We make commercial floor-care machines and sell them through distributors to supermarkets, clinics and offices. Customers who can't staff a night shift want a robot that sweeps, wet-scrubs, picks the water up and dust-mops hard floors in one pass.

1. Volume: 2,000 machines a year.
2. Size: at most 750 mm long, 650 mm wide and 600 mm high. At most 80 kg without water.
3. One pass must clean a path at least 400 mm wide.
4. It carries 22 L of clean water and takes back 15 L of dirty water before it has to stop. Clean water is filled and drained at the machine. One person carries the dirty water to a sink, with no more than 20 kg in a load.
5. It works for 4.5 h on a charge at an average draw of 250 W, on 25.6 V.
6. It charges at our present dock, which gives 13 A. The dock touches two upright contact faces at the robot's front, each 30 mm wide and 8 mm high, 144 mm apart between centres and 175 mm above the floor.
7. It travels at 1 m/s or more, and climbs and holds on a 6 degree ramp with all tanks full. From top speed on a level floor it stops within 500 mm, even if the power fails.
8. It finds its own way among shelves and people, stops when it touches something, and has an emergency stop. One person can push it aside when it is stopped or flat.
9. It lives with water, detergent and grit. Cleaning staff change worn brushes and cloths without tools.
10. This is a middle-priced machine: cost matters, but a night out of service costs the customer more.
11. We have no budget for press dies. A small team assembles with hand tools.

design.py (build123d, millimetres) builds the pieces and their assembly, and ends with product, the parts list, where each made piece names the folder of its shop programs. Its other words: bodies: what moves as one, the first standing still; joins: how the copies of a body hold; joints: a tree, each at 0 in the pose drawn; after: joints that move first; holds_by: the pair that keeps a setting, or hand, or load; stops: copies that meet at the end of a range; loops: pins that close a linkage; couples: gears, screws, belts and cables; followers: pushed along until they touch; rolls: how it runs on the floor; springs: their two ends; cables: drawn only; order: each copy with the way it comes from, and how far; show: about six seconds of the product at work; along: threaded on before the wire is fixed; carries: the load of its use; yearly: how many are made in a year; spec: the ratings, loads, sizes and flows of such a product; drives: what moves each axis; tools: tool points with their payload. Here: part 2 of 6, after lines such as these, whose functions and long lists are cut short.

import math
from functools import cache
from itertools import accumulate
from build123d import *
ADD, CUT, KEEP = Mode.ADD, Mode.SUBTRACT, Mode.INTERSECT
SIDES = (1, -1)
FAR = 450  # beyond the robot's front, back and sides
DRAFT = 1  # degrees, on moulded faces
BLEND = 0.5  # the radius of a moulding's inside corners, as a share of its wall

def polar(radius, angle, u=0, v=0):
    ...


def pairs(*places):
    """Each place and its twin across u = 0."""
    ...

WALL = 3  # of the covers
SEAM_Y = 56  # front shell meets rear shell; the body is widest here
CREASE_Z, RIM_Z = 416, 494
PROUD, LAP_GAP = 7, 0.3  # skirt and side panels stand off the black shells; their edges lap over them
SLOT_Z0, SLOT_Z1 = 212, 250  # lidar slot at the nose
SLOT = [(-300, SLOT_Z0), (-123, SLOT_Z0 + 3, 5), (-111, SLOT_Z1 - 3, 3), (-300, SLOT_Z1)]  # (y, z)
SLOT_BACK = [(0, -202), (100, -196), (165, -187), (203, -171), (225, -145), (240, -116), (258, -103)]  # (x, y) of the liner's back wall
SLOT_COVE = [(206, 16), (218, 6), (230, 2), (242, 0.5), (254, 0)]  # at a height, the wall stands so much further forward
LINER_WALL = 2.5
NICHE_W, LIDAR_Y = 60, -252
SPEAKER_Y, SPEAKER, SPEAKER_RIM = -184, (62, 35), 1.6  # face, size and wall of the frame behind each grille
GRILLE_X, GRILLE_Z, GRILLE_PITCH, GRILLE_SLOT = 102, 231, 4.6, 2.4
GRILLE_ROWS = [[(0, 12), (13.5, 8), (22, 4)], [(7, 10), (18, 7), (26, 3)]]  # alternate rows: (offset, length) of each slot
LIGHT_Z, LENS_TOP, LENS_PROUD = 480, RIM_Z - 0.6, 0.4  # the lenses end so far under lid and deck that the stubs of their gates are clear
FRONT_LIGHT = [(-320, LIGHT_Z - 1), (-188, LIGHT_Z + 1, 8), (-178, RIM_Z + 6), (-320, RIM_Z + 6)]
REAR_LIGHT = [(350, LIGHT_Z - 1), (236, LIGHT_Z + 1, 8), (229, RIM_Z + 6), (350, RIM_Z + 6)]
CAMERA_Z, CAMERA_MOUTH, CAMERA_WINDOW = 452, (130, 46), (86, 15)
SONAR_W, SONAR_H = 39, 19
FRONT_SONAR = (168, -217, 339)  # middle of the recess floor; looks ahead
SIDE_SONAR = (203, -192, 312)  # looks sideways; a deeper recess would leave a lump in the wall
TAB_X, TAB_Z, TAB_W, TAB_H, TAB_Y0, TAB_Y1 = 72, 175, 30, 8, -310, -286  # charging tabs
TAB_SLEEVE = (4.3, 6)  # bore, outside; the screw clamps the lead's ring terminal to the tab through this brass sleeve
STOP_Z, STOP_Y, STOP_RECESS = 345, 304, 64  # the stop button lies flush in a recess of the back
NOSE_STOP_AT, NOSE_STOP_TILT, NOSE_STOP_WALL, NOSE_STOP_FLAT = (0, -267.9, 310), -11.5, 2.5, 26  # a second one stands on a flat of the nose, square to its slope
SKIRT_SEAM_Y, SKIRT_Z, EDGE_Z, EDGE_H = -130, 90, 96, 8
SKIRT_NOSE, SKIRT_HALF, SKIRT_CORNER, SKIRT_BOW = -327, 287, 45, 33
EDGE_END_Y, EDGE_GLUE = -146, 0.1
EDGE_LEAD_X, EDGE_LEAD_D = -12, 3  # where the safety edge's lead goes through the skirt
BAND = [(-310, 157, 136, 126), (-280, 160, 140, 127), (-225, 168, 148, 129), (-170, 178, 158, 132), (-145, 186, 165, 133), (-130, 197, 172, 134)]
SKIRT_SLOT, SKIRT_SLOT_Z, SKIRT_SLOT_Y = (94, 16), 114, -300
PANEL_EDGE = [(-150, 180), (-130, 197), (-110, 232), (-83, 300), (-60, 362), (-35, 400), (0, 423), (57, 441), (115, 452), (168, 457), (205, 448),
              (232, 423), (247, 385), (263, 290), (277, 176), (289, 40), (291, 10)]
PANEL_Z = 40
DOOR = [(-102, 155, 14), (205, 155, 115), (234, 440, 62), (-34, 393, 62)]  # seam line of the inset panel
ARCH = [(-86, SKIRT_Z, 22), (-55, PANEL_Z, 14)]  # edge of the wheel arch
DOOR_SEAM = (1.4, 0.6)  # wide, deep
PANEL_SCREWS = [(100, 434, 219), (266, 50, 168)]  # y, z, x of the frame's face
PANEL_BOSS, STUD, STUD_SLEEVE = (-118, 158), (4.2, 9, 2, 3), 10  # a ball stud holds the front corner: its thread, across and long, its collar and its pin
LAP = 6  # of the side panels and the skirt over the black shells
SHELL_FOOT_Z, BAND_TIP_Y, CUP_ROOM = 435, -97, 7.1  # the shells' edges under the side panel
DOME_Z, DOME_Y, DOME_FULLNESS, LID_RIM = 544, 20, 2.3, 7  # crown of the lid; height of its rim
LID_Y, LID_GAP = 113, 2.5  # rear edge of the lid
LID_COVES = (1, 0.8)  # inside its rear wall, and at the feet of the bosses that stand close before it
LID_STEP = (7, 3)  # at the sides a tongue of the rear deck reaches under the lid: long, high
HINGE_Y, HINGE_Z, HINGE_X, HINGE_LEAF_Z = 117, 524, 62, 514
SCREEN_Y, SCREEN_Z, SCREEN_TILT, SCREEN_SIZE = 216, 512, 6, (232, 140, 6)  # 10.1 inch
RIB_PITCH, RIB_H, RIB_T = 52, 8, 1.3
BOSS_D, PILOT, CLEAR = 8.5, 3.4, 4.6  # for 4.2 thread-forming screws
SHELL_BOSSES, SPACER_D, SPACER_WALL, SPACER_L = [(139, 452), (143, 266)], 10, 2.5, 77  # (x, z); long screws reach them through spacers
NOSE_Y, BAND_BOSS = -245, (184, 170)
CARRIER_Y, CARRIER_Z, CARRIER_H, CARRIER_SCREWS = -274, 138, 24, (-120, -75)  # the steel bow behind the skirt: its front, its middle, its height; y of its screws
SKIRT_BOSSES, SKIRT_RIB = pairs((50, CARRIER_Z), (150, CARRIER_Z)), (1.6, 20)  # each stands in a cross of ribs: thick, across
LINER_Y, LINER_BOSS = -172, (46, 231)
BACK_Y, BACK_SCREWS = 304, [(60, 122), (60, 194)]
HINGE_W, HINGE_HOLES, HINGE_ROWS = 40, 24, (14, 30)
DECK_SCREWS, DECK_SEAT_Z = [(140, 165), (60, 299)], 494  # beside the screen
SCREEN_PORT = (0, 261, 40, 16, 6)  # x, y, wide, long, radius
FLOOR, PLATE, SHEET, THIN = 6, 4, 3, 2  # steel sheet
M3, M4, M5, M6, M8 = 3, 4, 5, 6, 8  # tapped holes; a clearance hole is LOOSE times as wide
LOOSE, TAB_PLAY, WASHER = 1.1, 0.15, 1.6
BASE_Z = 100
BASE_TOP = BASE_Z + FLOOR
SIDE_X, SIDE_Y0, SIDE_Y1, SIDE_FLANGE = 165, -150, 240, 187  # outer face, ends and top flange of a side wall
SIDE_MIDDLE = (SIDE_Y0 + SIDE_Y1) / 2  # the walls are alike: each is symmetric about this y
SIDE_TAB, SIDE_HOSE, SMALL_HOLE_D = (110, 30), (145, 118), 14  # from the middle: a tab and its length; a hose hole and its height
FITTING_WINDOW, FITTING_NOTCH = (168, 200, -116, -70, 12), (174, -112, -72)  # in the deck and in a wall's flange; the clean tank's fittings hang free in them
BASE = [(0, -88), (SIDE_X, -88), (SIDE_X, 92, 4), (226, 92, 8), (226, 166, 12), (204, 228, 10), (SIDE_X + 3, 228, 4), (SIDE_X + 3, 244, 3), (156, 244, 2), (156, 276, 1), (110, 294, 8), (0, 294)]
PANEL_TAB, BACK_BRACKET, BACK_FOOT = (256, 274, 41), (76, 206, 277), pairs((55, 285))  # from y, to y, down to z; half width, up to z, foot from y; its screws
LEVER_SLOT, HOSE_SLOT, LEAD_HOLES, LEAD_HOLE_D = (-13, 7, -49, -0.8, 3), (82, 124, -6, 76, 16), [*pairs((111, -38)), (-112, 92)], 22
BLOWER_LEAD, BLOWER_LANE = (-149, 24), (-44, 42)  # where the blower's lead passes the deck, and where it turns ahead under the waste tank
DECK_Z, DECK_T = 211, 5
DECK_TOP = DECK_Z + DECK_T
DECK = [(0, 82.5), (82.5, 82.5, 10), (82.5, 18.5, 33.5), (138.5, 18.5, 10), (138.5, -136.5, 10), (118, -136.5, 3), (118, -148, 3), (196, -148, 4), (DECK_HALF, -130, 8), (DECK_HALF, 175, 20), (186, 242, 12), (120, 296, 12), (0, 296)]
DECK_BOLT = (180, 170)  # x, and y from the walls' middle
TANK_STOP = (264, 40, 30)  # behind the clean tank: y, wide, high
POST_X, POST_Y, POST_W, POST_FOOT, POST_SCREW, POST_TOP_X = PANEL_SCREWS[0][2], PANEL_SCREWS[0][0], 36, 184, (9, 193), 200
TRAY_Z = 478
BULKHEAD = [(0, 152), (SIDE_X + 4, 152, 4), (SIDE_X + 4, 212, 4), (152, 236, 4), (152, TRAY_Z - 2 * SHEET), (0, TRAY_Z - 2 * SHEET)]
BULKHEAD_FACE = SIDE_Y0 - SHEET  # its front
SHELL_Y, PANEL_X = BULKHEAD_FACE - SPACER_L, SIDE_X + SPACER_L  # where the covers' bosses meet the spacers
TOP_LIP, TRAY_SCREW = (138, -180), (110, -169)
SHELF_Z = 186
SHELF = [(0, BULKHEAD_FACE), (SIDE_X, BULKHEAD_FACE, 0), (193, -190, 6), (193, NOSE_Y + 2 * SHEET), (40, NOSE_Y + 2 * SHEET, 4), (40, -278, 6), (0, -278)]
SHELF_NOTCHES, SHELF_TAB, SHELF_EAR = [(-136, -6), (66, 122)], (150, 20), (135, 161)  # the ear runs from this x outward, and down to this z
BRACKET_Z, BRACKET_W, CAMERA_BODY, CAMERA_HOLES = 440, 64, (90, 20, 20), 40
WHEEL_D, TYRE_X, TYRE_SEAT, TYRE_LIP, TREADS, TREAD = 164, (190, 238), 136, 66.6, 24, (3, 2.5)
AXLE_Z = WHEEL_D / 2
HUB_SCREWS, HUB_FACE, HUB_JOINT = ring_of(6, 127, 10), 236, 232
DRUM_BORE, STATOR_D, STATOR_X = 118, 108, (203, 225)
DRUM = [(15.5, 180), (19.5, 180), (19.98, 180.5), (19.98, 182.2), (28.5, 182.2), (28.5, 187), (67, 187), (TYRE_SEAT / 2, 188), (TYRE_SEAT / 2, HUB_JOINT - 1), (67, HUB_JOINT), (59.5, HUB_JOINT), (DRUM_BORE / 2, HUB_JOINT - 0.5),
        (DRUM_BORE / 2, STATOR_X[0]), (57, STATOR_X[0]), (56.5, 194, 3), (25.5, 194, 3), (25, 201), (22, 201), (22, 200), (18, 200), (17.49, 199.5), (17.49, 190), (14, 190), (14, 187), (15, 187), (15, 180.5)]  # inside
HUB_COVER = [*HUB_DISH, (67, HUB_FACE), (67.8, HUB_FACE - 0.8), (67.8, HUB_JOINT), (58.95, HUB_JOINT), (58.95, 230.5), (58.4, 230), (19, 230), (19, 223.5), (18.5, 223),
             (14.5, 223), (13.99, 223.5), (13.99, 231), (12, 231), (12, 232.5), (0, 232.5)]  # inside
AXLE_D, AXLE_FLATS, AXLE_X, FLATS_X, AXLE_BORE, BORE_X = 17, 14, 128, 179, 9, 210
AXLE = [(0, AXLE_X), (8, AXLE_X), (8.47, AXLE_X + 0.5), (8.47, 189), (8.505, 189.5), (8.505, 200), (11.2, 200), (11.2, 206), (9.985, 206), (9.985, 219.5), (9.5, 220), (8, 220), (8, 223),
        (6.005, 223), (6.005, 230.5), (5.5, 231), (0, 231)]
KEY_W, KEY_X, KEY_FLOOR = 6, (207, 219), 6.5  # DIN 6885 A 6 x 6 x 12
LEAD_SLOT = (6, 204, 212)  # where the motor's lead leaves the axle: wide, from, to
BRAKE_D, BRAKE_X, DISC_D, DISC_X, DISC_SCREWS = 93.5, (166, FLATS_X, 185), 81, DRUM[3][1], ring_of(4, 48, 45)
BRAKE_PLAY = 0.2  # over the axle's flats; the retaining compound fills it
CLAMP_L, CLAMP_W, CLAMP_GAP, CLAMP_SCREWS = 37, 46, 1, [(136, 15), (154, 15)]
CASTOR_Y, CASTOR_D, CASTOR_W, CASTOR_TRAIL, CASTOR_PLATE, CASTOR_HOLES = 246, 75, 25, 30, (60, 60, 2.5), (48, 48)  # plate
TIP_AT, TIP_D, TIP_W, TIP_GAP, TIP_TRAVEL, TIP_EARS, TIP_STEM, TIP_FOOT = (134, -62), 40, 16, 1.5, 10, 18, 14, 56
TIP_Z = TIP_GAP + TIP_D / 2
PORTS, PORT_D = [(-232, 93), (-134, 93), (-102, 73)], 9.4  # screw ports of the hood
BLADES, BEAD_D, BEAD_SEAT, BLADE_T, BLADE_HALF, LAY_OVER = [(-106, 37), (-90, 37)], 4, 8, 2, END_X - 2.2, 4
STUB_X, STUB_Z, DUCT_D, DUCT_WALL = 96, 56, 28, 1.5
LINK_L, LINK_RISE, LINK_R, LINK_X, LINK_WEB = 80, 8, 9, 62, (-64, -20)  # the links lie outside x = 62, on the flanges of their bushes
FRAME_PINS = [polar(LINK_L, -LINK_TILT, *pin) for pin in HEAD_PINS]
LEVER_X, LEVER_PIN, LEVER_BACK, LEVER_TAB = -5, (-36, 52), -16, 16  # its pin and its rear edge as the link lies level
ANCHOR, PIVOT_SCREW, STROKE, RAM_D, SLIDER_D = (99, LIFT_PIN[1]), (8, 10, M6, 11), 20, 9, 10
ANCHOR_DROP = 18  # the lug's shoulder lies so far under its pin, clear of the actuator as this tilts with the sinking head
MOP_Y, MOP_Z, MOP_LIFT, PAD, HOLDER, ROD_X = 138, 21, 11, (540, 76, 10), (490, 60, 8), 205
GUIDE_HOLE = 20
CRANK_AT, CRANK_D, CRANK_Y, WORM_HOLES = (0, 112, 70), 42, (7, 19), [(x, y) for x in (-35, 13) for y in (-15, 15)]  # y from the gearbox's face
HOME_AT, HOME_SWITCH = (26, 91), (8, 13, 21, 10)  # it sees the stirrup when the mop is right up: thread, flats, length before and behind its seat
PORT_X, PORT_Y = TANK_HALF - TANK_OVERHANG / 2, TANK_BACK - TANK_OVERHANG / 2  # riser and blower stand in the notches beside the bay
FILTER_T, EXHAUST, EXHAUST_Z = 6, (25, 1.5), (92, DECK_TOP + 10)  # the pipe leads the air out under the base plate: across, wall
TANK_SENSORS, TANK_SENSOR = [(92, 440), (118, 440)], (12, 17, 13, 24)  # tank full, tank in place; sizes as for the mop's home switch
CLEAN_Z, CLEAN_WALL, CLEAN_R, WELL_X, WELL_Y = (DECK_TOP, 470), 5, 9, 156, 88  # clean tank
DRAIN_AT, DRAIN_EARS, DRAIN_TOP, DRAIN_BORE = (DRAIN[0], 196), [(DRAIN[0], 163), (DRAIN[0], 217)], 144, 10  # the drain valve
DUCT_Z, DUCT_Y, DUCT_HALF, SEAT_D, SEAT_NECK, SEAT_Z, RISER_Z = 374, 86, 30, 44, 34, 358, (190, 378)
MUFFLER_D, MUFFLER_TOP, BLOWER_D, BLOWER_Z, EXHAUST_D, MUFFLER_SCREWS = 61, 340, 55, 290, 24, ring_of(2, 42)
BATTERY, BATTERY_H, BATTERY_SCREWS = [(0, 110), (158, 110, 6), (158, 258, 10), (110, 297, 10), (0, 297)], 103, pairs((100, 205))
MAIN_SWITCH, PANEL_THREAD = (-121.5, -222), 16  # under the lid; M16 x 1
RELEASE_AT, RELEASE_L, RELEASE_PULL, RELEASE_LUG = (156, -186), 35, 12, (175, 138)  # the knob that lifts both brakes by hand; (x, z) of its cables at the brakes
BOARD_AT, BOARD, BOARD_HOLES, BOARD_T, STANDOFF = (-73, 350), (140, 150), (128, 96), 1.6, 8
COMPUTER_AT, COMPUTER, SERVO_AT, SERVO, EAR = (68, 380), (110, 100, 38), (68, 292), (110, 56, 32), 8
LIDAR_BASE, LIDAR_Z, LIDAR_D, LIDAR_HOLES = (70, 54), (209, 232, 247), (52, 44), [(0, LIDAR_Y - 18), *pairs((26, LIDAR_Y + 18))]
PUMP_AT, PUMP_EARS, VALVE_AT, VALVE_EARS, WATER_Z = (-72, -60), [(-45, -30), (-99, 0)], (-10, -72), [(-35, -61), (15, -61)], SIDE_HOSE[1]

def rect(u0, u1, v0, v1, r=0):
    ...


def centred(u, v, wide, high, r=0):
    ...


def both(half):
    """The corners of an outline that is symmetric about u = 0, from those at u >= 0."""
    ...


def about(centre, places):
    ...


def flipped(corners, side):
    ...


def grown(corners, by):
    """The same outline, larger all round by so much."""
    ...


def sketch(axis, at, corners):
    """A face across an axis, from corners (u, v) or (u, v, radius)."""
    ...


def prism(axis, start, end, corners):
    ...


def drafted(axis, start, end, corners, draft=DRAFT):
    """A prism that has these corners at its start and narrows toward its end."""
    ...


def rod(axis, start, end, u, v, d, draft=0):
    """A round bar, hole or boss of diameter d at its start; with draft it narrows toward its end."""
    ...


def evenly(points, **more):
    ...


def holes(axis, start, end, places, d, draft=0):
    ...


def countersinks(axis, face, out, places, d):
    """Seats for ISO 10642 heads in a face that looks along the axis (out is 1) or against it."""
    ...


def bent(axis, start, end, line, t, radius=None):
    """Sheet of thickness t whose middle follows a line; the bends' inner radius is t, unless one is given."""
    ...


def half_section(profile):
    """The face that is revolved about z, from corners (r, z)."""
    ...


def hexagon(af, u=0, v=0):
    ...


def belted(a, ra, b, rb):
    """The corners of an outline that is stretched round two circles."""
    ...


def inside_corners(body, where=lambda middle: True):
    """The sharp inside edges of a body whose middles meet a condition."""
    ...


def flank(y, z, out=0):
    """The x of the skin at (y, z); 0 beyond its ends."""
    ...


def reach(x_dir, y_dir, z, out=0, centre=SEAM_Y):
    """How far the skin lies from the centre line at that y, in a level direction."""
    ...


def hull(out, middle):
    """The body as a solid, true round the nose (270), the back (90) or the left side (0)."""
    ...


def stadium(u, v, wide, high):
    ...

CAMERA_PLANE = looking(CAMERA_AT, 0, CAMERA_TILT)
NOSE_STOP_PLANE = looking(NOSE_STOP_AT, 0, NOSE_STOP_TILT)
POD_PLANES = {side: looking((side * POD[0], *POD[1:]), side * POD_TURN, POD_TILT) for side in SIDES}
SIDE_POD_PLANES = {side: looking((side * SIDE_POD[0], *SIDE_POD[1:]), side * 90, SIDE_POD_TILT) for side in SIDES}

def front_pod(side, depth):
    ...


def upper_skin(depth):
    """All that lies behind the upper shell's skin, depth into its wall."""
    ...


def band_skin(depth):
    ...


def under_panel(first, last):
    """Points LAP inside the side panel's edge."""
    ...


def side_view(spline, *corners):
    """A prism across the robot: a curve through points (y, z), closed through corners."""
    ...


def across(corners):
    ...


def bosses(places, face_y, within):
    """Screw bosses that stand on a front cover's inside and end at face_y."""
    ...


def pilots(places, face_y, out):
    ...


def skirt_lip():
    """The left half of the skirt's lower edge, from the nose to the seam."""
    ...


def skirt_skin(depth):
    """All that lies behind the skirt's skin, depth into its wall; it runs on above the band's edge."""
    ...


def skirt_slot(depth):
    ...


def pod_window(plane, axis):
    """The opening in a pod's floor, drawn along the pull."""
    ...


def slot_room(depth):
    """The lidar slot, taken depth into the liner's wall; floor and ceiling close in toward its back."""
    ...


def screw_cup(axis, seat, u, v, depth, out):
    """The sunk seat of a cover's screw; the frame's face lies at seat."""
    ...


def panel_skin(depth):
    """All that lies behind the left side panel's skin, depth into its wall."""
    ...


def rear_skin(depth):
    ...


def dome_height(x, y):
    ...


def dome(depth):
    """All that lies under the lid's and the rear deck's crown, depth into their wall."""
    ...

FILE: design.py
def rim_outline(z, out):
    """The whole plan of the body's rim, laid at a height."""
    ways = [(0.8 * c, s) for c, s in (polar(1, 270 + k * 7.5) for k in range(25))]
    half = [Vector(c * (r := reach(c, s, RIM_Z, out)), SEAM_Y + s * r, z) for c, s in ways]
    return Wire([evenly([Vector(side * p.X, p.Y, z) for p in half[::side]], tangents=[(1, 0, 0), (-1, 0, 0)][::side]) for side in SIDES])


@cache
def crown(depth):
    """Lid and rear deck as one body, depth into their wall."""
    with BuildPart() as top:
        loft([Face(rim_outline(RIM_Z - 4 - depth, 0.3 - depth)), Face(rim_outline(DOME_Z + 6, -3 - depth))], ruled=True)
        add(dome(depth), mode=KEEP)
    return top.solid()


SCREEN_PLANE = Plane((0, SCREEN_Y, SCREEN_Z), x_dir=(1, 0, 0), z_dir=(0, *polar(1, 90 - SCREEN_TILT)))


def on_screen(corners, start, end, draft=0):
    body = drafted("Z", start, end, corners, draft) if draft else prism("Z", start, end, corners)
    return body.moved(SCREEN_PLANE.location)


@cache
def deck_skin(depth):
    wide, long, deep = SCREEN_SIZE
    with BuildPart() as skin:
        add(crown(depth))
        add([on_screen(centred(0, 0, 600, 400), -depth, 60), on_screen(grown(centred(0, 0, wide + 1, long + 1, 5), depth * 0.8), -deep - 0.2 - depth * 0.8, 5, -SCREEN_TILT - 2),
             *(screw_cup("Z", DECK_SEAT_Z, x, y, depth, 30) for x, y in pairs(*DECK_SCREWS))], mode=CUT)
    return skin.solid()


# ---------------------------------------------------------------- covers
def side_sonar_window(side):
    return prism("X", side * (SIDE_SONAR[0] - 3.5), side * (SIDE_SONAR[0] + 1), stadium(*SIDE_SONAR[1:], SONAR_W - 4, SONAR_H - 4))


def nose_stop_seat():
    """The front stop button's hole, and a flat on each face of the sloping wall for its collar and its nut; all are drawn along the pull."""
    x, y, z = NOSE_STOP_AT
    corners = [NOSE_STOP_PLANE.from_local_coords((0, v, w)) for v, w, _ in rect(-20, 20, -NOSE_STOP_WALL, 0)]
    flats = rod("Y", y - 6, y + 8, x, z, NOSE_STOP_FLAT).cut(across([(p.Y, p.Z) for p in corners]))
    return [*flats.solids(), rod("Y", y - 6, y + 8, x, z, PANEL_THREAD + 1.2)]


def upper_edge():
    """The upper shell's edge under the side panel."""
    return [(BAND_TIP_Y, SLOT_Z1), *under_panel(3, 6), (SEAM_Y - 0.3, SHELL_FOOT_Z)]


def make_upper_shell():
    window, (x, y, z) = CAMERA_PLANE.origin, FRONT_SONAR
    with BuildPart() as shell:
        add(upper_skin(0))
        add(side_view(upper_edge(), (SEAM_Y - 0.3, RIM_Z), (-FAR, RIM_Z), (-FAR, SLOT_Z1)), mode=KEEP)
        add(upper_skin(WALL), mode=CUT)
        add(bosses(pairs(*SHELL_BOSSES), SHELL_Y, hull(-1, 270)))
        fillet(inside_corners(shell.part, lambda middle: middle.Y < y - 0.1 or abs(middle.X) > SIDE_SONAR[0] + 0.1), BLEND * WALL)  # at the feet of sleeves and bosses
        add([across(FRONT_LIGHT), *pilots(pairs(*SHELL_BOSSES), SHELL_Y, -WALL),
             prism("Y", window.Y - 8, window.Y + 12, stadium(0, window.Z, CAMERA_WINDOW[0] - 6, CAMERA_WINDOW[1] - 5)),
             *(prism("Y", y - 1, y + 4, stadium(side * x, z, SONAR_W - 4, SONAR_H - 4)) for side in SIDES), *map(side_sonar_window, SIDES), *nose_stop_seat()], mode=CUT)
    return shell.part


def band_edge():
    """The band's edge under the skirt and the side panel; round the nose it is level."""
    return [*((y, z - LAP) for y, z, _, _ in BAND[1:-1]), *under_panel(1, 2), (BAND_TIP_Y, SLOT_Z1 - 0.2)]


def slot_edge():
    """The band's upper edge, from its tip to the nose."""
    return [(SLOT[2][0], SLOT_Z1 - 0.2), (SLOT[1][0] + 1, SLOT_Z0 + 6), (SLOT[1][0] - 4, SLOT_Z0 + 2.6), (BAND[0][0], SLOT_Z0)]


def make_lower_band():
    with BuildPart() as band:
        add(band_skin(0))
        add(side_view(band_edge(), *slot_edge(), (BAND[0][0], band_edge()[0][1])), mode=KEEP)
        add(band_skin(WALL), mode=CUT)
        add(bosses(pairs(BAND_BOSS), NOSE_Y, hull(-1, 270)))
        add([*pilots(pairs(BAND_BOSS), NOSE_Y, -WALL), *(front_pod(side, 2.7) for side in SIDES),
             *(rod("Y", TAB_Y1 - 1, TAB_Y1 + 4, side * TAB_X, TAB_Z, TAB_SLEEVE[1] + 0.2) for side in SIDES)], mode=CUT)
    return band.part


def grille_slots(side):
    """A honeycomb of slots; the outer rows are shorter."""
    with BuildSketch(Plane.XZ.offset(175)) as grille:
        for k in range(-3, 4):
            row = GRILLE_ROWS[k % 2]
            for offset, long in row[:len(row) - (abs(k) == 3)]:
                with Locations(*{(side * GRILLE_X + hand * offset, GRILLE_Z + k * GRILLE_PITCH) for hand in SIDES}):
                    SlotOverall(long, GRILLE_SLOT + 0.1)
        with Locations((side * GRILLE_X, GRILLE_Z)), GridLocations(0, GRILLE_PITCH, 1, 8):
            Rectangle(SPEAKER[0], GRILLE_PITCH - GRILLE_SLOT, mode=CUT)  # the bars between the rows
    return [Solid.extrude(face, (0, -45, 0)) for face in grille.sketch.faces()]


def make_slot_liner():
    slots, slot = [*grille_slots(1), *grille_slots(-1)], slot_room(0)
    back_edges = slot.edges().sort_by(SortBy.LENGTH)[-2:]
    with BuildPart() as liner:
        add(slot_room(LINER_WALL))
        add([rod("Y", LINER_Y, SLOT_BACK[0][1] - 6, x, z, BOSS_D, -0.6) for x, z in pairs(LINER_BOSS)])
        add([speaker_frame(side) for side in SIDES])
        fillet(inside_corners(liner.part), BLEND * SPEAKER_RIM)
        add(hull(-WALL - 0.3, 270), mode=KEEP)
        add([slot.fillet(BLEND * LINER_WALL, back_edges), *(rod("Y", LINER_Y, SLOT_BACK[0][1] + 6, x, z, PILOT, 0.55) for x, z in pairs(LINER_BOSS))], mode=CUT)
        add([niche(), *slots], mode=CUT)
    return liner.part


def speaker_frame(side):
    rim = centred(side * GRILLE_X, GRILLE_Z, *SPEAKER, 5)
    front = SLOT_BACK[0][1] - SLOT_COVE[0][1]
    return drafted("Y", SPEAKER_Y, front, rim, -DRAFT).cut(drafted("Y", SPEAKER_Y, front, grown(rim, -SPEAKER_RIM)))


def niche_plan():
    return both([(NICHE_W / 2, -180), (NICHE_W / 2 + 1.5, -300)])


def niche():
    """The window behind the lidar, which runs on as a notch in the liner's floor."""
    return prism("Z", SLOT_Z0 - 6, SLOT_Z1 - 2, niche_plan())


def skirt_edge():
    return [(-340, BAND[0][1] - 1), *[row[:2] for row in BAND[1:-1]], (SKIRT_SEAM_Y - 0.4, BAND[-1][1])]


def skirt_boss(x, z):
    """Its ribs bear on the carrier."""
    thick, wide = SKIRT_RIB
    ribs = [drafted("Y", CARRIER_Y, CARRIER_Y - 50, centred(x, z, *size), -0.6) for size in ((thick, wide), (wide, thick))]
    return rod("Y", CARRIER_Y, CARRIER_Y - 50, x, z, BOSS_D, -0.6).fuse(*ribs)


def edge_lead_hole():
    return rod("Y", SKIRT_NOSE - 1, SKIRT_NOSE + 2 * WALL, EDGE_LEAD_X, EDGE_Z, EDGE_LEAD_D)


def make_skirt():
    with BuildPart() as skirt:
        add(skirt_skin(0))
        add(side_view(skirt_edge(), (SKIRT_SEAM_Y - 0.4, SKIRT_Z), (-340, SKIRT_Z)), mode=KEEP)
        add(skirt_skin(WALL), mode=CUT)
        for cups in ([*(front_pod(side, 2.4) for side in SIDES), skirt_slot(2.4)], [skirt_boss(x, z) for x, z in SKIRT_BOSSES]):
            add([part for cup in cups for part in cup.intersect(skirt_skin(0.8)).solids()])
        fillet(inside_corners(skirt.part, lambda middle: abs(middle.X) < SKIRT_SLOT[0] / 2 + 8 and abs(middle.Z - SKIRT_SLOT_Z) < SKIRT_SLOT[1] / 2 + 4.5), BLEND * WALL * 0.8)  # behind the slot
        add([*(front_pod(side, 0) for side in SIDES), skirt_slot(0), *pilots(SKIRT_BOSSES, CARRIER_Y, PROUD - WALL), edge_lead_hole()], mode=CUT)
        add([*(pod_window(POD_PLANES[side], "Y") for side in SIDES), prism("Y", SKIRT_SLOT_Y - 1, SKIRT_SLOT_Y + 4, stadium(0, SKIRT_SLOT_Z, SKIRT_SLOT[0] - 6, SKIRT_SLOT[1] - 5))], mode=CUT)
    return skirt.part


def make_edge_strip():
    """The safety edge round the skirt: a half-round rubber profile whose two conductors close when it is pressed."""
    lip = skirt_lip().moved(Location((0, 0, EDGE_Z)))
    with BuildPart() as strip:
        with BuildSketch(Plane.YZ):
            with Locations((SKIRT_NOSE - EDGE_GLUE, EDGE_Z)):
                Circle(EDGE_H / 2)
                Rectangle(EDGE_H, EDGE_H, align=(Align.MIN, Align.CENTER), mode=CUT)
        sweep(path=lip)
        split(bisect_by=Plane((0, EDGE_END_Y, 0), z_dir=(0, -1, 0)))
        mirror(about=Plane.YZ)
    return strip.part


def panel_outline():
    top = [(SKIRT_SEAM_Y, PANEL_EDGE[1][1]), *PANEL_EDGE[2:-1]]
    foot = [top[-1], ARCH[1], ARCH[0], (SKIRT_SEAM_Y, SKIRT_Z), top[0]]
    return Face(Wire([Edge.make_spline([(100, *p) for p in top]), *sketch("X", 100, foot).edges().sort_by(SortBy.LENGTH)[:-1]]))

@cache
def make_left_panel():
    with BuildPart() as panel:
        add(panel_skin(0))
        extrude(panel_outline(), amount=200, dir=(1, 0, 0), mode=KEEP)
        add(panel_skin(WALL), mode=CUT)
        seam = prism("X", 150, 300, grown(DOOR, DOOR_SEAM[0] / 2)).cut(prism("X", 140, 310, grown(DOOR, -DOOR_SEAM[0] / 2)), hull(PROUD - DOOR_SEAM[1], 0))
        add([*seam.solids(), pod_window(SIDE_POD_PLANES[1], "X"), *(rod("X", x - 1, x + 4, y, z, CLEAR) for y, z, x in PANEL_SCREWS)], mode=CUT)
        add(rod("X", PANEL_X + STUD[2], flank(*PANEL_BOSS, PROUD - WALL / 2), *PANEL_BOSS, BOSS_D, -0.6))
        for y, z, x in (PANEL_SCREWS[1], (*PANEL_BOSS, PANEL_X)):  # the feet of the lower cup and of the boss
            fillet(inside_corners(panel.part, lambda middle: math.dist((middle.Y, middle.Z), (y, z)) < 10 and middle.X > x + WALL), BLEND * WALL)
        add(rod("X", PANEL_X + STUD[2], flank(*PANEL_BOSS, PROUD - WALL), *PANEL_BOSS, PILOT, 0.55), mode=CUT)
    return panel.part


def make_right_panel():
    with BuildPart() as panel:
        mirror(make_left_panel(), about=Plane.YZ)
    return panel.part


def rear_edge():
    """The rear shell's edge under the side panel."""
    return [(PANEL_EDGE[-2][0] - 5, PANEL_Z), *under_panel(11, 14)[::-1], (214, SHELL_FOOT_Z - 4)]


def cup_step():
    """From there to the seam, the edge steps up over the seat of the panel's screw."""
    y, z, _ = PANEL_SCREWS[0]
    return [(y + 3 * CUP_ROOM, SHELL_FOOT_Z - 2), (y + CUP_ROOM, z + CUP_ROOM), (SEAM_Y + 0.3, z + CUP_ROOM + 0.6)]


def make_rear_shell():
    with BuildPart() as shell:
        add(rear_skin(0))
        add(side_view(rear_edge(), *cup_step(), (SEAM_Y + 0.3, RIM_Z), (FAR, RIM_Z), (FAR, PANEL_Z)), mode=KEEP)
        add(rear_skin(WALL), mode=CUT)
        fillet(inside_corners(shell.part, lambda middle: middle.Y > BACK_Y + WALL or middle.Z > STOP_Z - STOP_RECESS), BLEND * WALL)  # all but the screws' seats
        add([across(REAR_LIGHT), rod("Y", STOP_Y - 5, STOP_Y + 1, 0, STOP_Z, PANEL_THREAD + 0.2), *(rod("Y", BACK_Y - 1, BACK_Y + 4, x, z, CLEAR) for x, z in pairs(*BACK_SCREWS))], mode=CUT)
    return shell.part


def lens_room(notch):
    return across(grown(notch, -0.05))


def make_front_lens():
    with BuildPart() as strip:
        add(hull(LENS_PROUD, 270))
        add(lens_room(FRONT_LIGHT), mode=KEEP)
        add(hull(LENS_PROUD - WALL, 270), mode=CUT)
        split(bisect_by=Plane.XY.offset(LENS_TOP), keep=Keep.BOTTOM)
    return strip.part


def make_rear_lens():
    """The back is upright, so both faces get draft."""
    foot = LIGHT_Z - 2
    lean = (LENS_TOP - foot) * math.tan(math.radians(DRAFT))
    with BuildPart() as strip:
        loft([Face(rim_outline(foot, LENS_PROUD)), Face(rim_outline(LENS_TOP, LENS_PROUD + lean))], ruled=True)
        add(lens_room(REAR_LIGHT), mode=KEEP)
        loft([Face(rim_outline(foot, LENS_PROUD - WALL + lean)), Face(rim_outline(LENS_TOP, LENS_PROUD - WALL))], ruled=True, mode=CUT)
    return strip.part


def hinge_screws(way_y):
    """Those of the leaves ahead of the pin (-1), or behind it."""
    return [(side * HINGE_X + hand * HINGE_HOLES / 2, HINGE_Y + way_y * row) for side in SIDES for hand in SIDES for row in HINGE_ROWS]


def hinge_lines():
    return sorted({x for x, _ in hinge_screws(1)})


def lid_ribs():
    """A grid of tapered ribs under the dome; deeper ones brace the hinges' bosses."""
    def rib(at):
        lean = (DOME_Z - RIM_Z) * math.tan(math.radians(0.6))
        return [(at - RIB_T / 2, RIM_Z + 3), (at + RIB_T / 2, RIM_Z + 3), (at + RIB_T / 2 + lean, DOME_Z + 3), (at - RIB_T / 2 - lean, DOME_Z + 3)]

    with BuildPart() as grid:
        add([prism("Y", -300, LID_Y - 1, rib((k + 0.5) * RIB_PITCH * 1.5)) for k in range(-3, 3)])
        add([prism("X", -240, 240, rib(DOME_Y + k * RIB_PITCH)) for k in range(-5, 2)])
        add(dome(WALL + RIB_H), mode=CUT)
        front, foot = HINGE_Y - HINGE_ROWS[1], HINGE_LEAF_Z + 2
        brace = across([(front - 45, DOME_Z), (front - 6, foot), (LID_Y - 2, foot), (LID_Y - 2, DOME_Z)])
        add([prism("Y", 0, LID_Y, rib(x)) & brace for x in hinge_lines()])
        add(crown(1), mode=KEEP)
    return grid.solids()


def lid_room(depth):
    with BuildPart() as room:
        add(crown(depth))
        add(across([(LID_Y - depth + 0.6, 470), (LID_Y - depth - 0.8, 550), (FAR, 550), (FAR, 470)]), mode=CUT)
    return room.solid()


def hinge_notches(more=0):
    notch = grown(both([(HINGE_W / 2 + 2.5, RIM_Z - 1), (HINGE_W / 2 + 0.5, HINGE_Z + 4.5)]), more)
    return [prism("Y", LID_Y - 6, LID_Y + 2, about((side * HINGE_X, 0), notch)) for side in SIDES]


def lid_step(long, high):
    return drafted("Z", RIM_Z + high, RIM_Z - 1, rect(-FAR, FAR, LID_Y - long, LID_Y + 2), -5 * DRAFT)


def make_lid():
    places, room = hinge_screws(-1), lid_room(WALL)
    with BuildPart() as lid:
        add(lid_room(0))
        split(bisect_by=Plane.XY.offset(RIM_Z + 0.03))
        add(room.fillet(LID_COVES[0], room.faces().sort_by(Axis.Y)[-1].edges().sort_by(Axis.Z)[-1:]), mode=CUT)
        add([rod("Z", HINGE_LEAF_Z, dome_height(x, y) - 1.6, x, y, BOSS_D, -0.6) for x, y in places])
        fillet(inside_corners(lid.part, lambda middle: middle.Z > HINGE_Z), LID_COVES[1])
        add(lid_ribs())
        add([*(rod("Z", HINGE_LEAF_Z, dome_height(x, y) - WALL, x, y, PILOT, 0.55) for x, y in places), *hinge_notches()], mode=CUT)
        add(lid_step(LID_STEP[0] + 0.8, LID_STEP[1] + 0.8).cut(prism("Z", 0, 600, centred(0, 0, 2 * WELL_X, 2 * FAR))), mode=CUT)
    return lid.part


def deck_edge():
    (long, high), front = LID_STEP, LID_Y + LID_GAP
    return [(front, 600), (front, RIM_Z + high), (LID_Y - long, RIM_Z + high), (LID_Y - long, RIM_Z)]


def make_rear_deck():
    with BuildPart() as deck:
        add(deck_skin(0))
        add(across([*deck_edge(), (FAR, RIM_Z), (FAR, 600)]), mode=KEEP)
        add(deck_skin(WALL), mode=CUT)
        add([*(prism("Z", 490, 540, centred(side * HINGE_X, HINGE_Y, HINGE_W + 2, 19)) for side in SIDES),
             *(rod("Z", 490, 500, x, y, CLEAR) for x, y in pairs(*DECK_SCREWS)), prism("Z", 490, 520, centred(*SCREEN_PORT))], mode=CUT)
    return deck.part


# ---------------------------------------------------------------- frame: laser-cut steel, located by tabs and MIG welded
def tab_slot(u0, u1, v0, v1):
    return grown(rect(u0, u1, v0, v1), TAB_PLAY)


def mirrored_y(by):
    return SIDE_MIDDLE - by, SIDE_MIDDLE + by


def clamp_holes():
    return [(x, side * y) for x, y in pairs(*CLAMP_SCREWS) for side in SIDES]


def castor_holes():
    return [(x, CASTOR_Y + side * CASTOR_HOLES[1] / 2) for x, in pairs((CASTOR_HOLES[0] / 2,)) for side in SIDES]


def deck_bolts():
    return pairs(*[(DECK_BOLT[0], y) for y in mirrored_y(DECK_BOLT[1])])


def tip_screws():
    return pairs(*[(TIP_AT[0] + side * TIP_EARS, TIP_AT[1]) for side in SIDES])


def carrier_screws():
    return [(y, CARRIER_Z) for y in CARRIER_SCREWS]


def lug_tab(middle, z, up):
    """The two shoulders and the tab of a lug that stands in a slot of the base plate."""
    return [(middle - LEVER_TAB / 2, z), (middle - LEVER_TAB / 2, z + up), (middle + LEVER_TAB / 2, z + up), (middle + LEVER_TAB / 2, z)]


def make_base_plate():
    middle, tab_x, (reach, long) = BASE_Z + FLOOR / 2, PANEL_SCREWS[1][2], SIDE_TAB
    slots = [flipped(tab_slot(SIDE_X - PLATE, SIDE_X, y - long / 2, y + long / 2), side) for y in mirrored_y(reach) for side in SIDES]
    slots += [grown(centred(x, y, PLATE, LEVER_TAB), TAB_PLAY) for x, y in (*pairs((LINK_X - PLATE / 2, FRAME_PINS[0][0])), (LEVER_X - PLATE / 2, ANCHOR[0] - 4))]
    slots += [grown(centred(-10, CRANK_AT[1] + PLATE / 2, LEVER_TAB, PLATE), TAB_PLAY), rect(*LEVER_SLOT), rect(*HOSE_SLOT)]
    with BuildPart() as plate:
        extrude(sketch("Z", BASE_Z, both(BASE[1:-1])), amount=FLOOR)
        add([bent("Y", *PANEL_TAB[:2], flipped([(tab_x - 3 * FLOOR, middle), (tab_x - FLOOR / 2, middle), (tab_x - FLOOR / 2, PANEL_TAB[2])], side), FLOOR) for side in SIDES])
        add([prism("Z", BASE_Z, BASE_TOP, slot) for slot in slots], mode=CUT)
        for places, d in ((clamp_holes() + castor_holes() + tip_screws() + BACK_FOOT, M6), (BATTERY_SCREWS, M6 * LOOSE), (PUMP_EARS + VALVE_EARS + DRAIN_EARS, M4),
                          (pairs((ROD_X, MOP_Y)), GUIDE_HOLE), (LEAD_HOLES, LEAD_HOLE_D), ([(-PORT_X, PORT_Y)], EXHAUST[0] + 3), ([DRAIN_AT], DRAIN_BORE + 6)):
            add(holes("Z", BASE_Z, BASE_TOP, places, d), mode=CUT)
        add(rod("X", -tab_x, tab_x, *PANEL_SCREWS[1][:2], M4), mode=CUT)
    return plate.part


def make_back_bracket():
    """Carries the rear shell; with it off, the battery slides out aft."""
    (half, top, foot), y, z = BACK_BRACKET, BACK_Y - PLATE / 2, BASE_Z - PLATE / 2
    with BuildPart() as bracket:
        add(bent("X", -half, half, [(foot, z), (y, z), (y, top)], PLATE))
        add([*holes("Y", BACK_Y - PLATE, BACK_Y, pairs(*BACK_SCREWS), M4), *holes("Z", BASE_Z - PLATE, BASE_Z, BACK_FOOT, M6 * LOOSE)], mode=CUT)
    return bracket.part


def make_spacer():
    return ring(SPACER_D - 2 * SPACER_WALL, SPACER_D, 0, SPACER_L)


def make_side_wall():
    x, top, (reach, long), (inner, front, back) = SIDE_X - PLATE / 2, DECK_Z - PLATE / 2, SIDE_TAB, FITTING_NOTCH
    with BuildPart() as wall:
        add(bent("Y", SIDE_Y0, SIDE_Y1, [(x, BASE_TOP), (x, top), (SIDE_FLANGE, top)], PLATE))
        add([prism("X", SIDE_X - PLATE, SIDE_X, rect(y - long / 2, y + long / 2, BASE_Z + 0.5, BASE_TOP)) for y in mirrored_y(reach)])
        add(holes("X", SIDE_X - PLATE, SIDE_X, [(y, SIDE_HOSE[1]) for y in mirrored_y(SIDE_HOSE[0])], SMALL_HOLE_D), mode=CUT)
        add(holes("X", SIDE_X - PLATE, SIDE_X, [(y, z) for place, z in carrier_screws() for y in mirrored_y(place - SIDE_MIDDLE)], M6), mode=CUT)
        add(holes("Z", DECK_Z - PLATE, DECK_Z, deck_bolts()[::2], M4), mode=CUT)
        add([prism("Z", DECK_Z - PLATE, DECK_Z, centred(SIDE_FLANGE, y, 2 * (SIDE_FLANGE - inner), back - front, 6)) for y in mirrored_y((front + back) / 2 - SIDE_MIDDLE)], mode=CUT)
    return wall.part


def make_skirt_carrier():
    """A steel bow that leads a knock or a foot from the skirt's bosses into both side walls."""
    x, y = SIDE_X + PLATE / 2, CARRIER_Y + PLATE / 2
    with BuildPart() as carrier:
        add(bent("Z", CARRIER_Z - CARRIER_H / 2, CARRIER_Z + CARRIER_H / 2, both([(x, CARRIER_SCREWS[1] + 10), (x, y)]), PLATE))
        add([*holes("Y", CARRIER_Y, CARRIER_Y + PLATE, SKIRT_BOSSES, CLEAR), *holes("X", -FAR, FAR, carrier_screws(), M6 * LOOSE)], mode=CUT)
    return carrier.part


def make_panel_stud():
    """About the face of its collar. Its thread cuts into the panel's boss, and its ball is pushed through a rubber sleeve in a spacer."""
    d, long, collar, pin = STUD
    neck = collar + STUD_SLEEVE
    with BuildPart() as stud:
        revolve(half_section([(0, -long), (d / 4, -long), (d / 2, 2 - long), (d / 2, 0), (pin / 2, 0), (pin / 2, neck), (pin / 2 + 0.6, neck + 1.5, 1.5), (pin / 4, neck + 4), (0, neck + 4)]))
        add(prism("Z", 0, collar, hexagon(7)))
    return stud.part


def make_stud_sleeve():
    return ring(STUD[3] - 0.2, SPACER_D - 2 * SPACER_WALL + 0.4, 0, STUD_SLEEVE)


def board_holes():
    return [(BOARD_AT[0] + x, BOARD_AT[1] + side * BOARD_HOLES[1] / 2) for x, in pairs((BOARD_HOLES[0] / 2,)) for side in SIDES]


def ear_holes(middle, size):
    return [(middle[0] + side * (size[0] / 2 + EAR - 2), middle[1]) for side in SIDES]


def make_bulkhead():
    y = SIDE_Y0 - SHEET / 2
    with BuildPart() as wall:
        extrude(sketch("Y", BULKHEAD_FACE, both(BULKHEAD[1:-1])), amount=SHEET)
        add(bent("X", -TOP_LIP[0], TOP_LIP[0], [(y, TRAY_Z - 4 * SHEET), (y, TRAY_Z - SHEET / 2), (TOP_LIP[1], TRAY_Z - SHEET / 2)], SHEET))
        slots = [centred(x, SHELF_Z - SHEET / 2, SHELF_TAB[1], SHEET) for x, in pairs(SHELF_TAB[:1])] + [centred(0, BRACKET_Z - THIN / 2, BRACKET_W / 2, THIN)]
        add([prism("Y", BULKHEAD_FACE, SIDE_Y0, grown(slot, TAB_PLAY)) for slot in slots], mode=CUT)
        for places, d in ((pairs(LINER_BOSS, *SHELL_BOSSES), CLEAR), (board_holes(), 4.2), (TANK_SENSORS, TANK_SENSOR[0] + 0.4), (ear_holes(COMPUTER_AT, COMPUTER) + ear_holes(SERVO_AT, SERVO), M3)):
            add(holes("Y", BULKHEAD_FACE, SIDE_Y0, places, d), mode=CUT)
        add(holes("Z", TRAY_Z - SHEET, TRAY_Z, pairs(TRAY_SCREW), M3), mode=CUT)
    return wall.part


def make_lidar_shelf():
    z, y = SHELF_Z - SHEET / 2, NOSE_Y + SHEET / 2
    with BuildPart() as shelf:
        extrude(sketch("Z", SHELF_Z - SHEET, both(SHELF[1:-1])), amount=SHEET)
        for side in SIDES:
            add(bent("X", side * SHELF_EAR[0], side * SHELF[3][0], [(y + 4 * SHEET, z), (y, z), (y, SHELF_EAR[1])], SHEET))
            add(prism("Z", SHELF_Z - SHEET, SHELF_Z, centred(side * SHELF_TAB[0], BULKHEAD_FACE, SHELF_TAB[1], 2 * SHEET - 0.4)))
        add([prism("Z", SHELF_Z - SHEET, SHELF_Z, rect(*notch, BULKHEAD_FACE - 24, BULKHEAD_FACE + 8, 6)) for notch in SHELF_NOTCHES], mode=CUT)
        add([*holes("Y", NOSE_Y, NOSE_Y + SHEET, pairs(BAND_BOSS), CLEAR), *holes("Z", SHELF_Z - SHEET, SHELF_Z, LIDAR_HOLES, 3.4)], mode=CUT)
    return shelf.part


CAMERA_BACK = CAMERA_PLANE.offset(-WALL - 0.3 - CAMERA_BODY[2])


def make_camera_bracket():
    plane, z = CAMERA_BACK.offset(-THIN / 2), BRACKET_Z - THIN / 2
    top, knee = plane.from_local_coords((0, CAMERA_BODY[1] / 2 - 2)), plane.from_local_coords((0, (z - plane.origin.Z) / plane.y_dir.Z))
    with BuildPart() as bracket:
        add(bent("X", -BRACKET_W / 2, BRACKET_W / 2, [(BULKHEAD_FACE, z), (knee.Y, z), (top.Y, top.Z)], THIN))
        add(prism("Z", BRACKET_Z - THIN, BRACKET_Z, centred(0, BULKHEAD_FACE, BRACKET_W / 2, 2 * SHEET - 0.4)))
        add([hole.moved(CAMERA_BACK.location) for hole in holes("Z", -THIN, 0, pairs((CAMERA_HOLES / 2, 0)), 3.4)], mode=CUT)
    return bracket.part


def make_link_lug():
    y, z = FRAME_PINS[1]
    corners = [(y - 16, BASE_Z), *lug_tab(y, BASE_Z, FLOOR - 0.5), (y + 40, BASE_Z), (y + 10, z - 10, 9), (y - 10, z - 10, 9)]
    with BuildPart() as lug:
        extrude(sketch("X", -PLATE / 2, corners), amount=PLATE)
        add(holes("X", -PLATE, PLATE, FRAME_PINS, M6 + 0.2), mode=CUT)
    return lug.part


def make_anchor_lug():
    y, z = ANCHOR
    corners = [(y - 15, BASE_TOP), *lug_tab(y - 4, BASE_TOP, 0.5 - FLOOR), (y + 8, BASE_TOP), (y + 8, z + 8, 7), (y - 8, z + 8, 7), (y - 8, z - ANCHOR_DROP, 2), (y - 15, z - ANCHOR_DROP, 1)]
    with BuildPart() as lug:
        extrude(sketch("X", LEVER_X - PLATE, corners), amount=PLATE)
        add(rod("X", LEVER_X - PLATE, LEVER_X, y, z, M6 + 0.2), mode=CUT)
    return lug.part


def make_motor_lug():
    x, y, z = CRANK_AT
    corners = [(x - 44, BASE_Z), *lug_tab(-10, BASE_Z, FLOOR - 0.5), (x + 36, BASE_Z), (x + 36, z + 10, 6), (x + 20, z - 23, 6), (x - 44, z - 23, 6)]
    with BuildPart() as lug:
        extrude(sketch("Y", y, corners), amount=PLATE)
        add([rod("Y", y, y + PLATE, x, z, 13.2), *holes("Y", y, y + PLATE, [(x + u, z + v) for u, v in WORM_HOLES], 4.5), rod("Y", y, y + PLATE, *HOME_AT, HOME_SWITCH[0] + 0.4)], mode=CUT)
    return lug.part


def post_screws():
    return [(POST_Y + side * POST_SCREW[0], POST_SCREW[1]) for side in SIDES]


def muffler_screws():
    return [(u - PORT_X, v + PORT_Y) for u, v in MUFFLER_SCREWS]


def make_deck():
    x, z = POST_X - PLATE - DECK_T / 2, DECK_Z + DECK_T / 2
    with BuildPart() as deck:
        extrude(sketch("Z", DECK_Z, both(DECK[1:-1])), amount=DECK_T)
        for side in SIDES:
            add(bent("Y", POST_Y - POST_W, POST_Y + POST_W, flipped([(x - 4 * DECK_T, z), (x, z), (x, POST_FOOT)], side), DECK_T))
            add(prism("Z", DECK_Z, DECK_TOP, grown(centred(side * PORT_X, DUCT_Y - SHEET / 2, 2 * LEVER_TAB, SHEET), TAB_PLAY + 0.2)), mode=CUT)
        add(prism("Z", DECK_Z, DECK_TOP, grown(centred(0, TANK_STOP[0] + PLATE / 2, LEVER_TAB, PLATE), TAB_PLAY)), mode=CUT)
        for places, d in ((deck_bolts(), 4.5), ([(PORT_X, PORT_Y)], DUCT_D + 0.4), ([(-PORT_X, PORT_Y)], EXHAUST[0] + 1), (muffler_screws(), CLEAR), ([BLOWER_LEAD], SMALL_HOLE_D)):
            add(holes("Z", DECK_Z, DECK_TOP, places, d), mode=CUT)
        add([*countersinks("Z", DECK_TOP, 1, deck_bolts(), M4), *(prism("Z", DECK_Z, DECK_TOP, flipped(rect(*FITTING_WINDOW), side)) for side in SIDES)], mode=CUT)
        add(holes("X", -POST_X, POST_X, post_screws(), M4), mode=CUT)
    return deck.part


def make_tank_stop():
    y, wide, high = TANK_STOP
    corners = [(-wide / 2, DECK_TOP), *lug_tab(0, DECK_TOP, 0.5 - DECK_T), (wide / 2, DECK_TOP), (wide / 2, DECK_TOP + high, 8), (-wide / 2, DECK_TOP + high, 8)]
    with BuildPart() as stop:
        extrude(sketch("Y", y, corners), amount=PLATE)
    return stop.part


def make_duct_bracket():
    """One stands in each notch of the waste tank; about the axis of its duct."""
    back, z = DUCT_Y - PORT_Y, DUCT_Z - SHEET / 2
    with BuildPart() as bracket:
        add(bent("X", -DUCT_HALF, DUCT_HALF, [(back - SHEET / 2, DECK_TOP), (back - SHEET / 2, z), (0, z)], SHEET))
        add([rod("Z", DUCT_Z - SHEET, DUCT_Z, 0, 0, 2 * DUCT_HALF) & across(rect(-FAR, 0, 0, FAR)), prism("Y", back - SHEET, back, centred(0, DECK_TOP, 2 * LEVER_TAB, 2 * DECK_T - 1))])
        add(rod("Z", DUCT_Z - SHEET, DUCT_Z, 0, 0, SEAT_NECK), mode=CUT)
    return bracket.part


def make_post():
    x, z = POST_X - PLATE / 2, TRAY_Z - PLATE / 2
    with BuildPart() as post:
        add(bent("Y", POST_Y - POST_W / 2, POST_Y + POST_W / 2, [(x, POST_FOOT), (x, z), (POST_TOP_X - 9, z)], PLATE))
        add([*holes("X", POST_X - PLATE, POST_X, post_screws(), 4.8), rod("X", POST_X - PLATE, POST_X, *PANEL_SCREWS[0][:2], M4),
             rod("Z", TRAY_Z - PLATE, TRAY_Z, POST_TOP_X, POST_Y, M4)], mode=CUT)
    return post.part


# ---------------------------------------------------------------- drive wheel: a gearless hub motor; z runs out along the axle from the robot's middle
def make_tyre():
    wide, deep = TREAD
    with BuildPart() as tyre:
        revolve(half_section([(TYRE_SEAT / 2 + 0.02, TYRE_X[0]), (WHEEL_D / 2, TYRE_X[0], 5), (WHEEL_D / 2, TYRE_X[1], 5), (TYRE_LIP + 1, TYRE_X[1]), (TYRE_LIP, HUB_FACE), (TYRE_SEAT / 2 + 0.02, HUB_FACE)]))
        with PolarLocations(WHEEL_D / 2, TREADS, 180 / TREADS):
            Box(2 * deep, wide, 2 * FAR, mode=CUT)
    return tyre.part

def make_drum():
    with BuildPart() as drum:
        revolve(half_section(DRUM))
        for places, face, deep in ((HUB_SCREWS, HUB_JOINT, -8), (DISC_SCREWS, DISC_X, 6.5)):
            add([*holes("Z", face, face + deep, places, M3), *holes("Z", face, face + deep + math.copysign(3, deep), places, 2.5)], mode=CUT)
    return drum.part


def make_hub_cover():
    with BuildPart() as cover:
        revolve(half_section(HUB_COVER))
        add(holes("Z", HUB_JOINT, HUB_FACE, HUB_SCREWS, 3.4), mode=CUT)
    return cover.part


def key_prism(start, end):
    return prism("Y", -start, -end, rect(-KEY_W / 2, KEY_W / 2, *KEY_X, KEY_W / 2 - 0.001))


def make_key():
    with BuildPart() as key:
        add(key_prism(KEY_FLOOR, KEY_FLOOR + KEY_W))
    return key.part


def make_axle():
    wide, start, end = LEAD_SLOT
    with BuildPart() as axle:
        revolve(half_section(AXLE))
        add([prism("Z", AXLE_X, FLATS_X, centred(0, side * AXLE_FLATS, 2 * AXLE_D, AXLE_FLATS)) for side in SIDES], mode=CUT)
        add([rod("Z", AXLE_X, BORE_X, 0, 0, AXLE_BORE), prism("Y", 0, AXLE_D, rect(-wide / 2, wide / 2, start - wide / 2, end + wide / 2, wide / 2 - 0.001))], mode=CUT)
        add(key_prism(KEY_FLOOR, AXLE_D), mode=CUT)
    return axle.part


def make_axle_seal():
    """Shuts the axle's bore round the motor's cable."""
    r = AXLE_BORE / 2 + 0.3
    with BuildPart() as seal:
        revolve(half_section([(3, AXLE_X - 1.5), (r + 1.2, AXLE_X - 1.5), (r + 1.2, AXLE_X), (r, AXLE_X), (r, AXLE_X + 7), (r - 0.6, AXLE_X + 8), (3, AXLE_X + 8)]))
    return seal.part


def make_axle_clamp():
    """Half of the block that grips the axle's flats."""
    top, slot = BASE_Z - AXLE_Z, AXLE_D / 2 + 0.2
    with BuildPart() as clamp:
        extrude(sketch("X", AXLE_X, both([(CLAMP_W / 2, top, 1), (CLAMP_W / 2, CLAMP_GAP / 2, 1), (slot, CLAMP_GAP / 2, 0.8), (slot, AXLE_FLATS / 2, 0.5)])), amount=CLAMP_L)
        add(holes("Z", 0, top, [(x, y) for x, y in clamp_holes() if x > 0], M6 * LOOSE), mode=CUT)
    return clamp.part


def ring(bore, outside, start, end):
    with BuildPart() as part:
        revolve(half_section(rect(bore / 2, outside / 2, start, end)))
    return part.part


def make_inner_ring(bearing):
    bore, inner, _, wide, _ = bearing
    return ring(bore, inner, 0, wide)


def make_outer_ring(bearing):
    _, inner, outside, wide, _ = bearing
    return ring(inner + 0.1, outside, 0, wide)


def make_shaft_seal(bore, outside, wide):
    with BuildPart() as seal:
        revolve(half_section([(bore / 2, 1), (bore / 2 + 1, 0), (outside / 2, 0), (outside / 2, wide), (outside / 2 - 1, wide), (outside / 2 - 1, 1.2), (bore / 2 + 1, 1.2), (bore / 2 + 1, wide - 1), (bore / 2, wide - 1)]))
    return seal.part


def make_grommet(hole, t, lip):
    r = hole / 2
    with BuildPart() as grommet:
        revolve(half_section([(r - 2, -2, 1), (r + lip, -2, 1), (r + lip, 0), (r, 0), (r, t), (r + lip, t), (r + lip, t + 2, 1), (r - 2, t + 2, 1)]))
    return grommet.part


def make_stator():
    """Wound laminations on a hub, with the Hall sensors."""
    start, end = STATOR_X
    with BuildPart() as stator:
        revolve(half_section([(10, 206), (16.5, 206), (16.5, 213), (38, 213), (38, start - 5, 2), (50, start - 5, 2), (50, start), (STATOR_D / 2, start), (STATOR_D / 2, end), (50, end), (50, end + 4, 2), (38, end + 4, 2), (38, 220), (10, 220)]))
        with PolarLocations(STATOR_D / 2, 27):
            Box(6, 2, 2 * FAR, mode=CUT)
        add(prism("Z", start, end, rect(-KEY_W / 2 - 0.01, KEY_W / 2 + 0.01, -KEY_FLOOR - KEY_W - 0.3, 0)), mode=CUT)
    return stator.part


def make_magnet_ring():
    return ring(STATOR_D + 1, DRUM_BORE - 0.1, *STATOR_X)


def make_encoder_ring():
    return ring(37, 43.95, 200, 203)


def make_encoder_reader():
    with BuildPart() as reader:
        extrude(sketch("Z", 203.6, centred(17.5, 17.5, 10, 10, 1)), amount=9.4)
    return reader.part


def make_brake_body():
    with BuildPart() as body:
        revolve(half_section([(0, BRAKE_X[0]), (BRAKE_D / 2, BRAKE_X[0], 1), (BRAKE_D / 2, BRAKE_X[2]), (DISC_D / 2 + 0.5, BRAKE_X[2]), (DISC_D / 2 + 0.5, BRAKE_X[1]), (0, BRAKE_X[1])]))
        add(prism("Z", RELEASE_LUG[0] - 4, RELEASE_LUG[0] + 4, rect(-6, 6, BRAKE_D / 2 - 2, RELEASE_LUG[1] - AXLE_Z + 5, 2)))  # takes the release cable
        add(rod("Z", BRAKE_X[0], BRAKE_X[1], 0, 0, AXLE_D + 0.05) & prism("Z", 0, FAR, centred(0, 0, FAR, AXLE_FLATS + BRAKE_PLAY)), mode=CUT)
        add(holes("Z", *BRAKE_X[:2], DISC_SCREWS, 7.5), mode=CUT)  # the disc's screws go in through these
    return body.part


def make_brake_disc():
    face = DISC_X - SHEET
    with BuildPart() as brake_disc:
        add(ring(40, DISC_D, face, DISC_X))
        add([*holes("Z", face, DISC_X, DISC_SCREWS, 3.4), *countersinks("Z", face, -1, DISC_SCREWS, M3)], mode=CUT)
    return brake_disc.part


def make_castor_plate():
    long, wide, t = CASTOR_PLATE
    with BuildPart() as plate:
        extrude(sketch("Z", -t, centred(0, 0, long, wide, 5)), amount=t)
        revolve(half_section([(0, -t), (18, -t), (23, -6.5), (5, -6.5), (5, -14.2), (7.4, -14.2), (4.8, -16.6), (0, -16.6)]))  # ball race and king pin
        add(holes("Z", -t, 0, [(x, y - CASTOR_Y) for x, y in castor_holes()], 6.3), mode=CUT)
    return plate.part


def make_castor_fork():
    axle, t = (CASTOR_TRAIL, CASTOR_D / 2 - BASE_Z), CASTOR_PLATE[2]
    with BuildPart() as fork:
        add(bent("Y", -30, 50, both([(16, -BASE_Z), (16, -12.75)]), t))
        add(across([(-25, -11), (25, -11), (25, -20), (axle[0] + 14, axle[1] - 11, 10), (axle[0] - 4, axle[1] - 11, 8), (-25, -20)]), mode=KEEP)
        revolve(half_section([(0, -11.5), (25, -11.5), (23, -7), (0, -7)]))
        add([rod("X", -23, 23, *axle, 8), *(prism("X", side * 17.25, side * 22.5, hexagon(13, *axle)) for side in SIDES)])
        add(rod("Z", -20, 0, 0, 0, 10.2), mode=CUT)
    return fork.part


def make_castor_wheel():
    half = [(4.1, 14.5), (9, 14.5), (9, 5), (25, 5), (25, 11.7), (28.5, 11.7), (28.5, CASTOR_W / 2), (CASTOR_D / 2, CASTOR_W / 2, 4)]
    with BuildPart() as wheel:
        revolve(half_section([*half, *[(c[0], -c[1], *c[2:]) for c in half[::-1]]]))
    return wheel.part


def make_tip_housing():
    """It holds the spring, which presses the fork's stem down onto a ledge."""
    ears = pairs((TIP_EARS, 0))
    with BuildPart() as housing:
        add([prism("Z", BASE_Z - PLATE, BASE_Z, belted(ears[0], 8, ears[1], 8)), prism("Z", TIP_FOOT, BASE_Z, centred(0, 0, TIP_STEM + 10, TIP_STEM + 10, 3))])
        add([prism("Z", TIP_FOOT + 4, BASE_Z - PLATE, centred(0, 0, TIP_STEM + 4, TIP_STEM + 4)), prism("Z", TIP_FOOT, TIP_FOOT + 4, centred(0, 0, TIP_STEM + 0.2, TIP_STEM + 0.2))], mode=CUT)
        add(holes("Z", BASE_Z - PLATE, BASE_Z, ears, M6 * LOOSE), mode=CUT)
    return housing.part


def make_tip_fork():
    half, crown = TIP_W / 2 + 0.5, TIP_FOOT - TIP_TRAVEL
    with BuildPart() as fork:
        add(prism("X", -half - THIN, half + THIN, [(-10, crown), (10, crown), (7, TIP_Z - 7, 5), (-7, TIP_Z - 7, 5)]))
        add(prism("X", -half, half, rect(-TIP_D, TIP_D, 0, crown - SHEET)), mode=CUT)
        add([rod("X", -half, half, 0, TIP_Z, M6), prism("Z", crown, TIP_FOOT + 4, centred(0, 0, TIP_STEM, TIP_STEM)), prism("Z", TIP_FOOT + 4, TIP_FOOT + 20, centred(0, 0, TIP_STEM + 3.8, TIP_STEM + 3.8))])
    return fork.part


def make_tip_wheel():
    with BuildPart() as wheel:
        revolve(half_section([(M6 / 2 + 0.05, -TIP_W / 2), (TIP_D / 2, -TIP_W / 2, 4), (TIP_D / 2, TIP_W / 2, 4), (M6 / 2 + 0.05, TIP_W / 2)]))
    return wheel.part


# ---------------------------------------------------------------- cleaning head
def blade_slit(y, z):
    return rect(y - BLADE_T / 2 - 0.15, y + BLADE_T / 2 + 0.15, z - PORT_D, z)
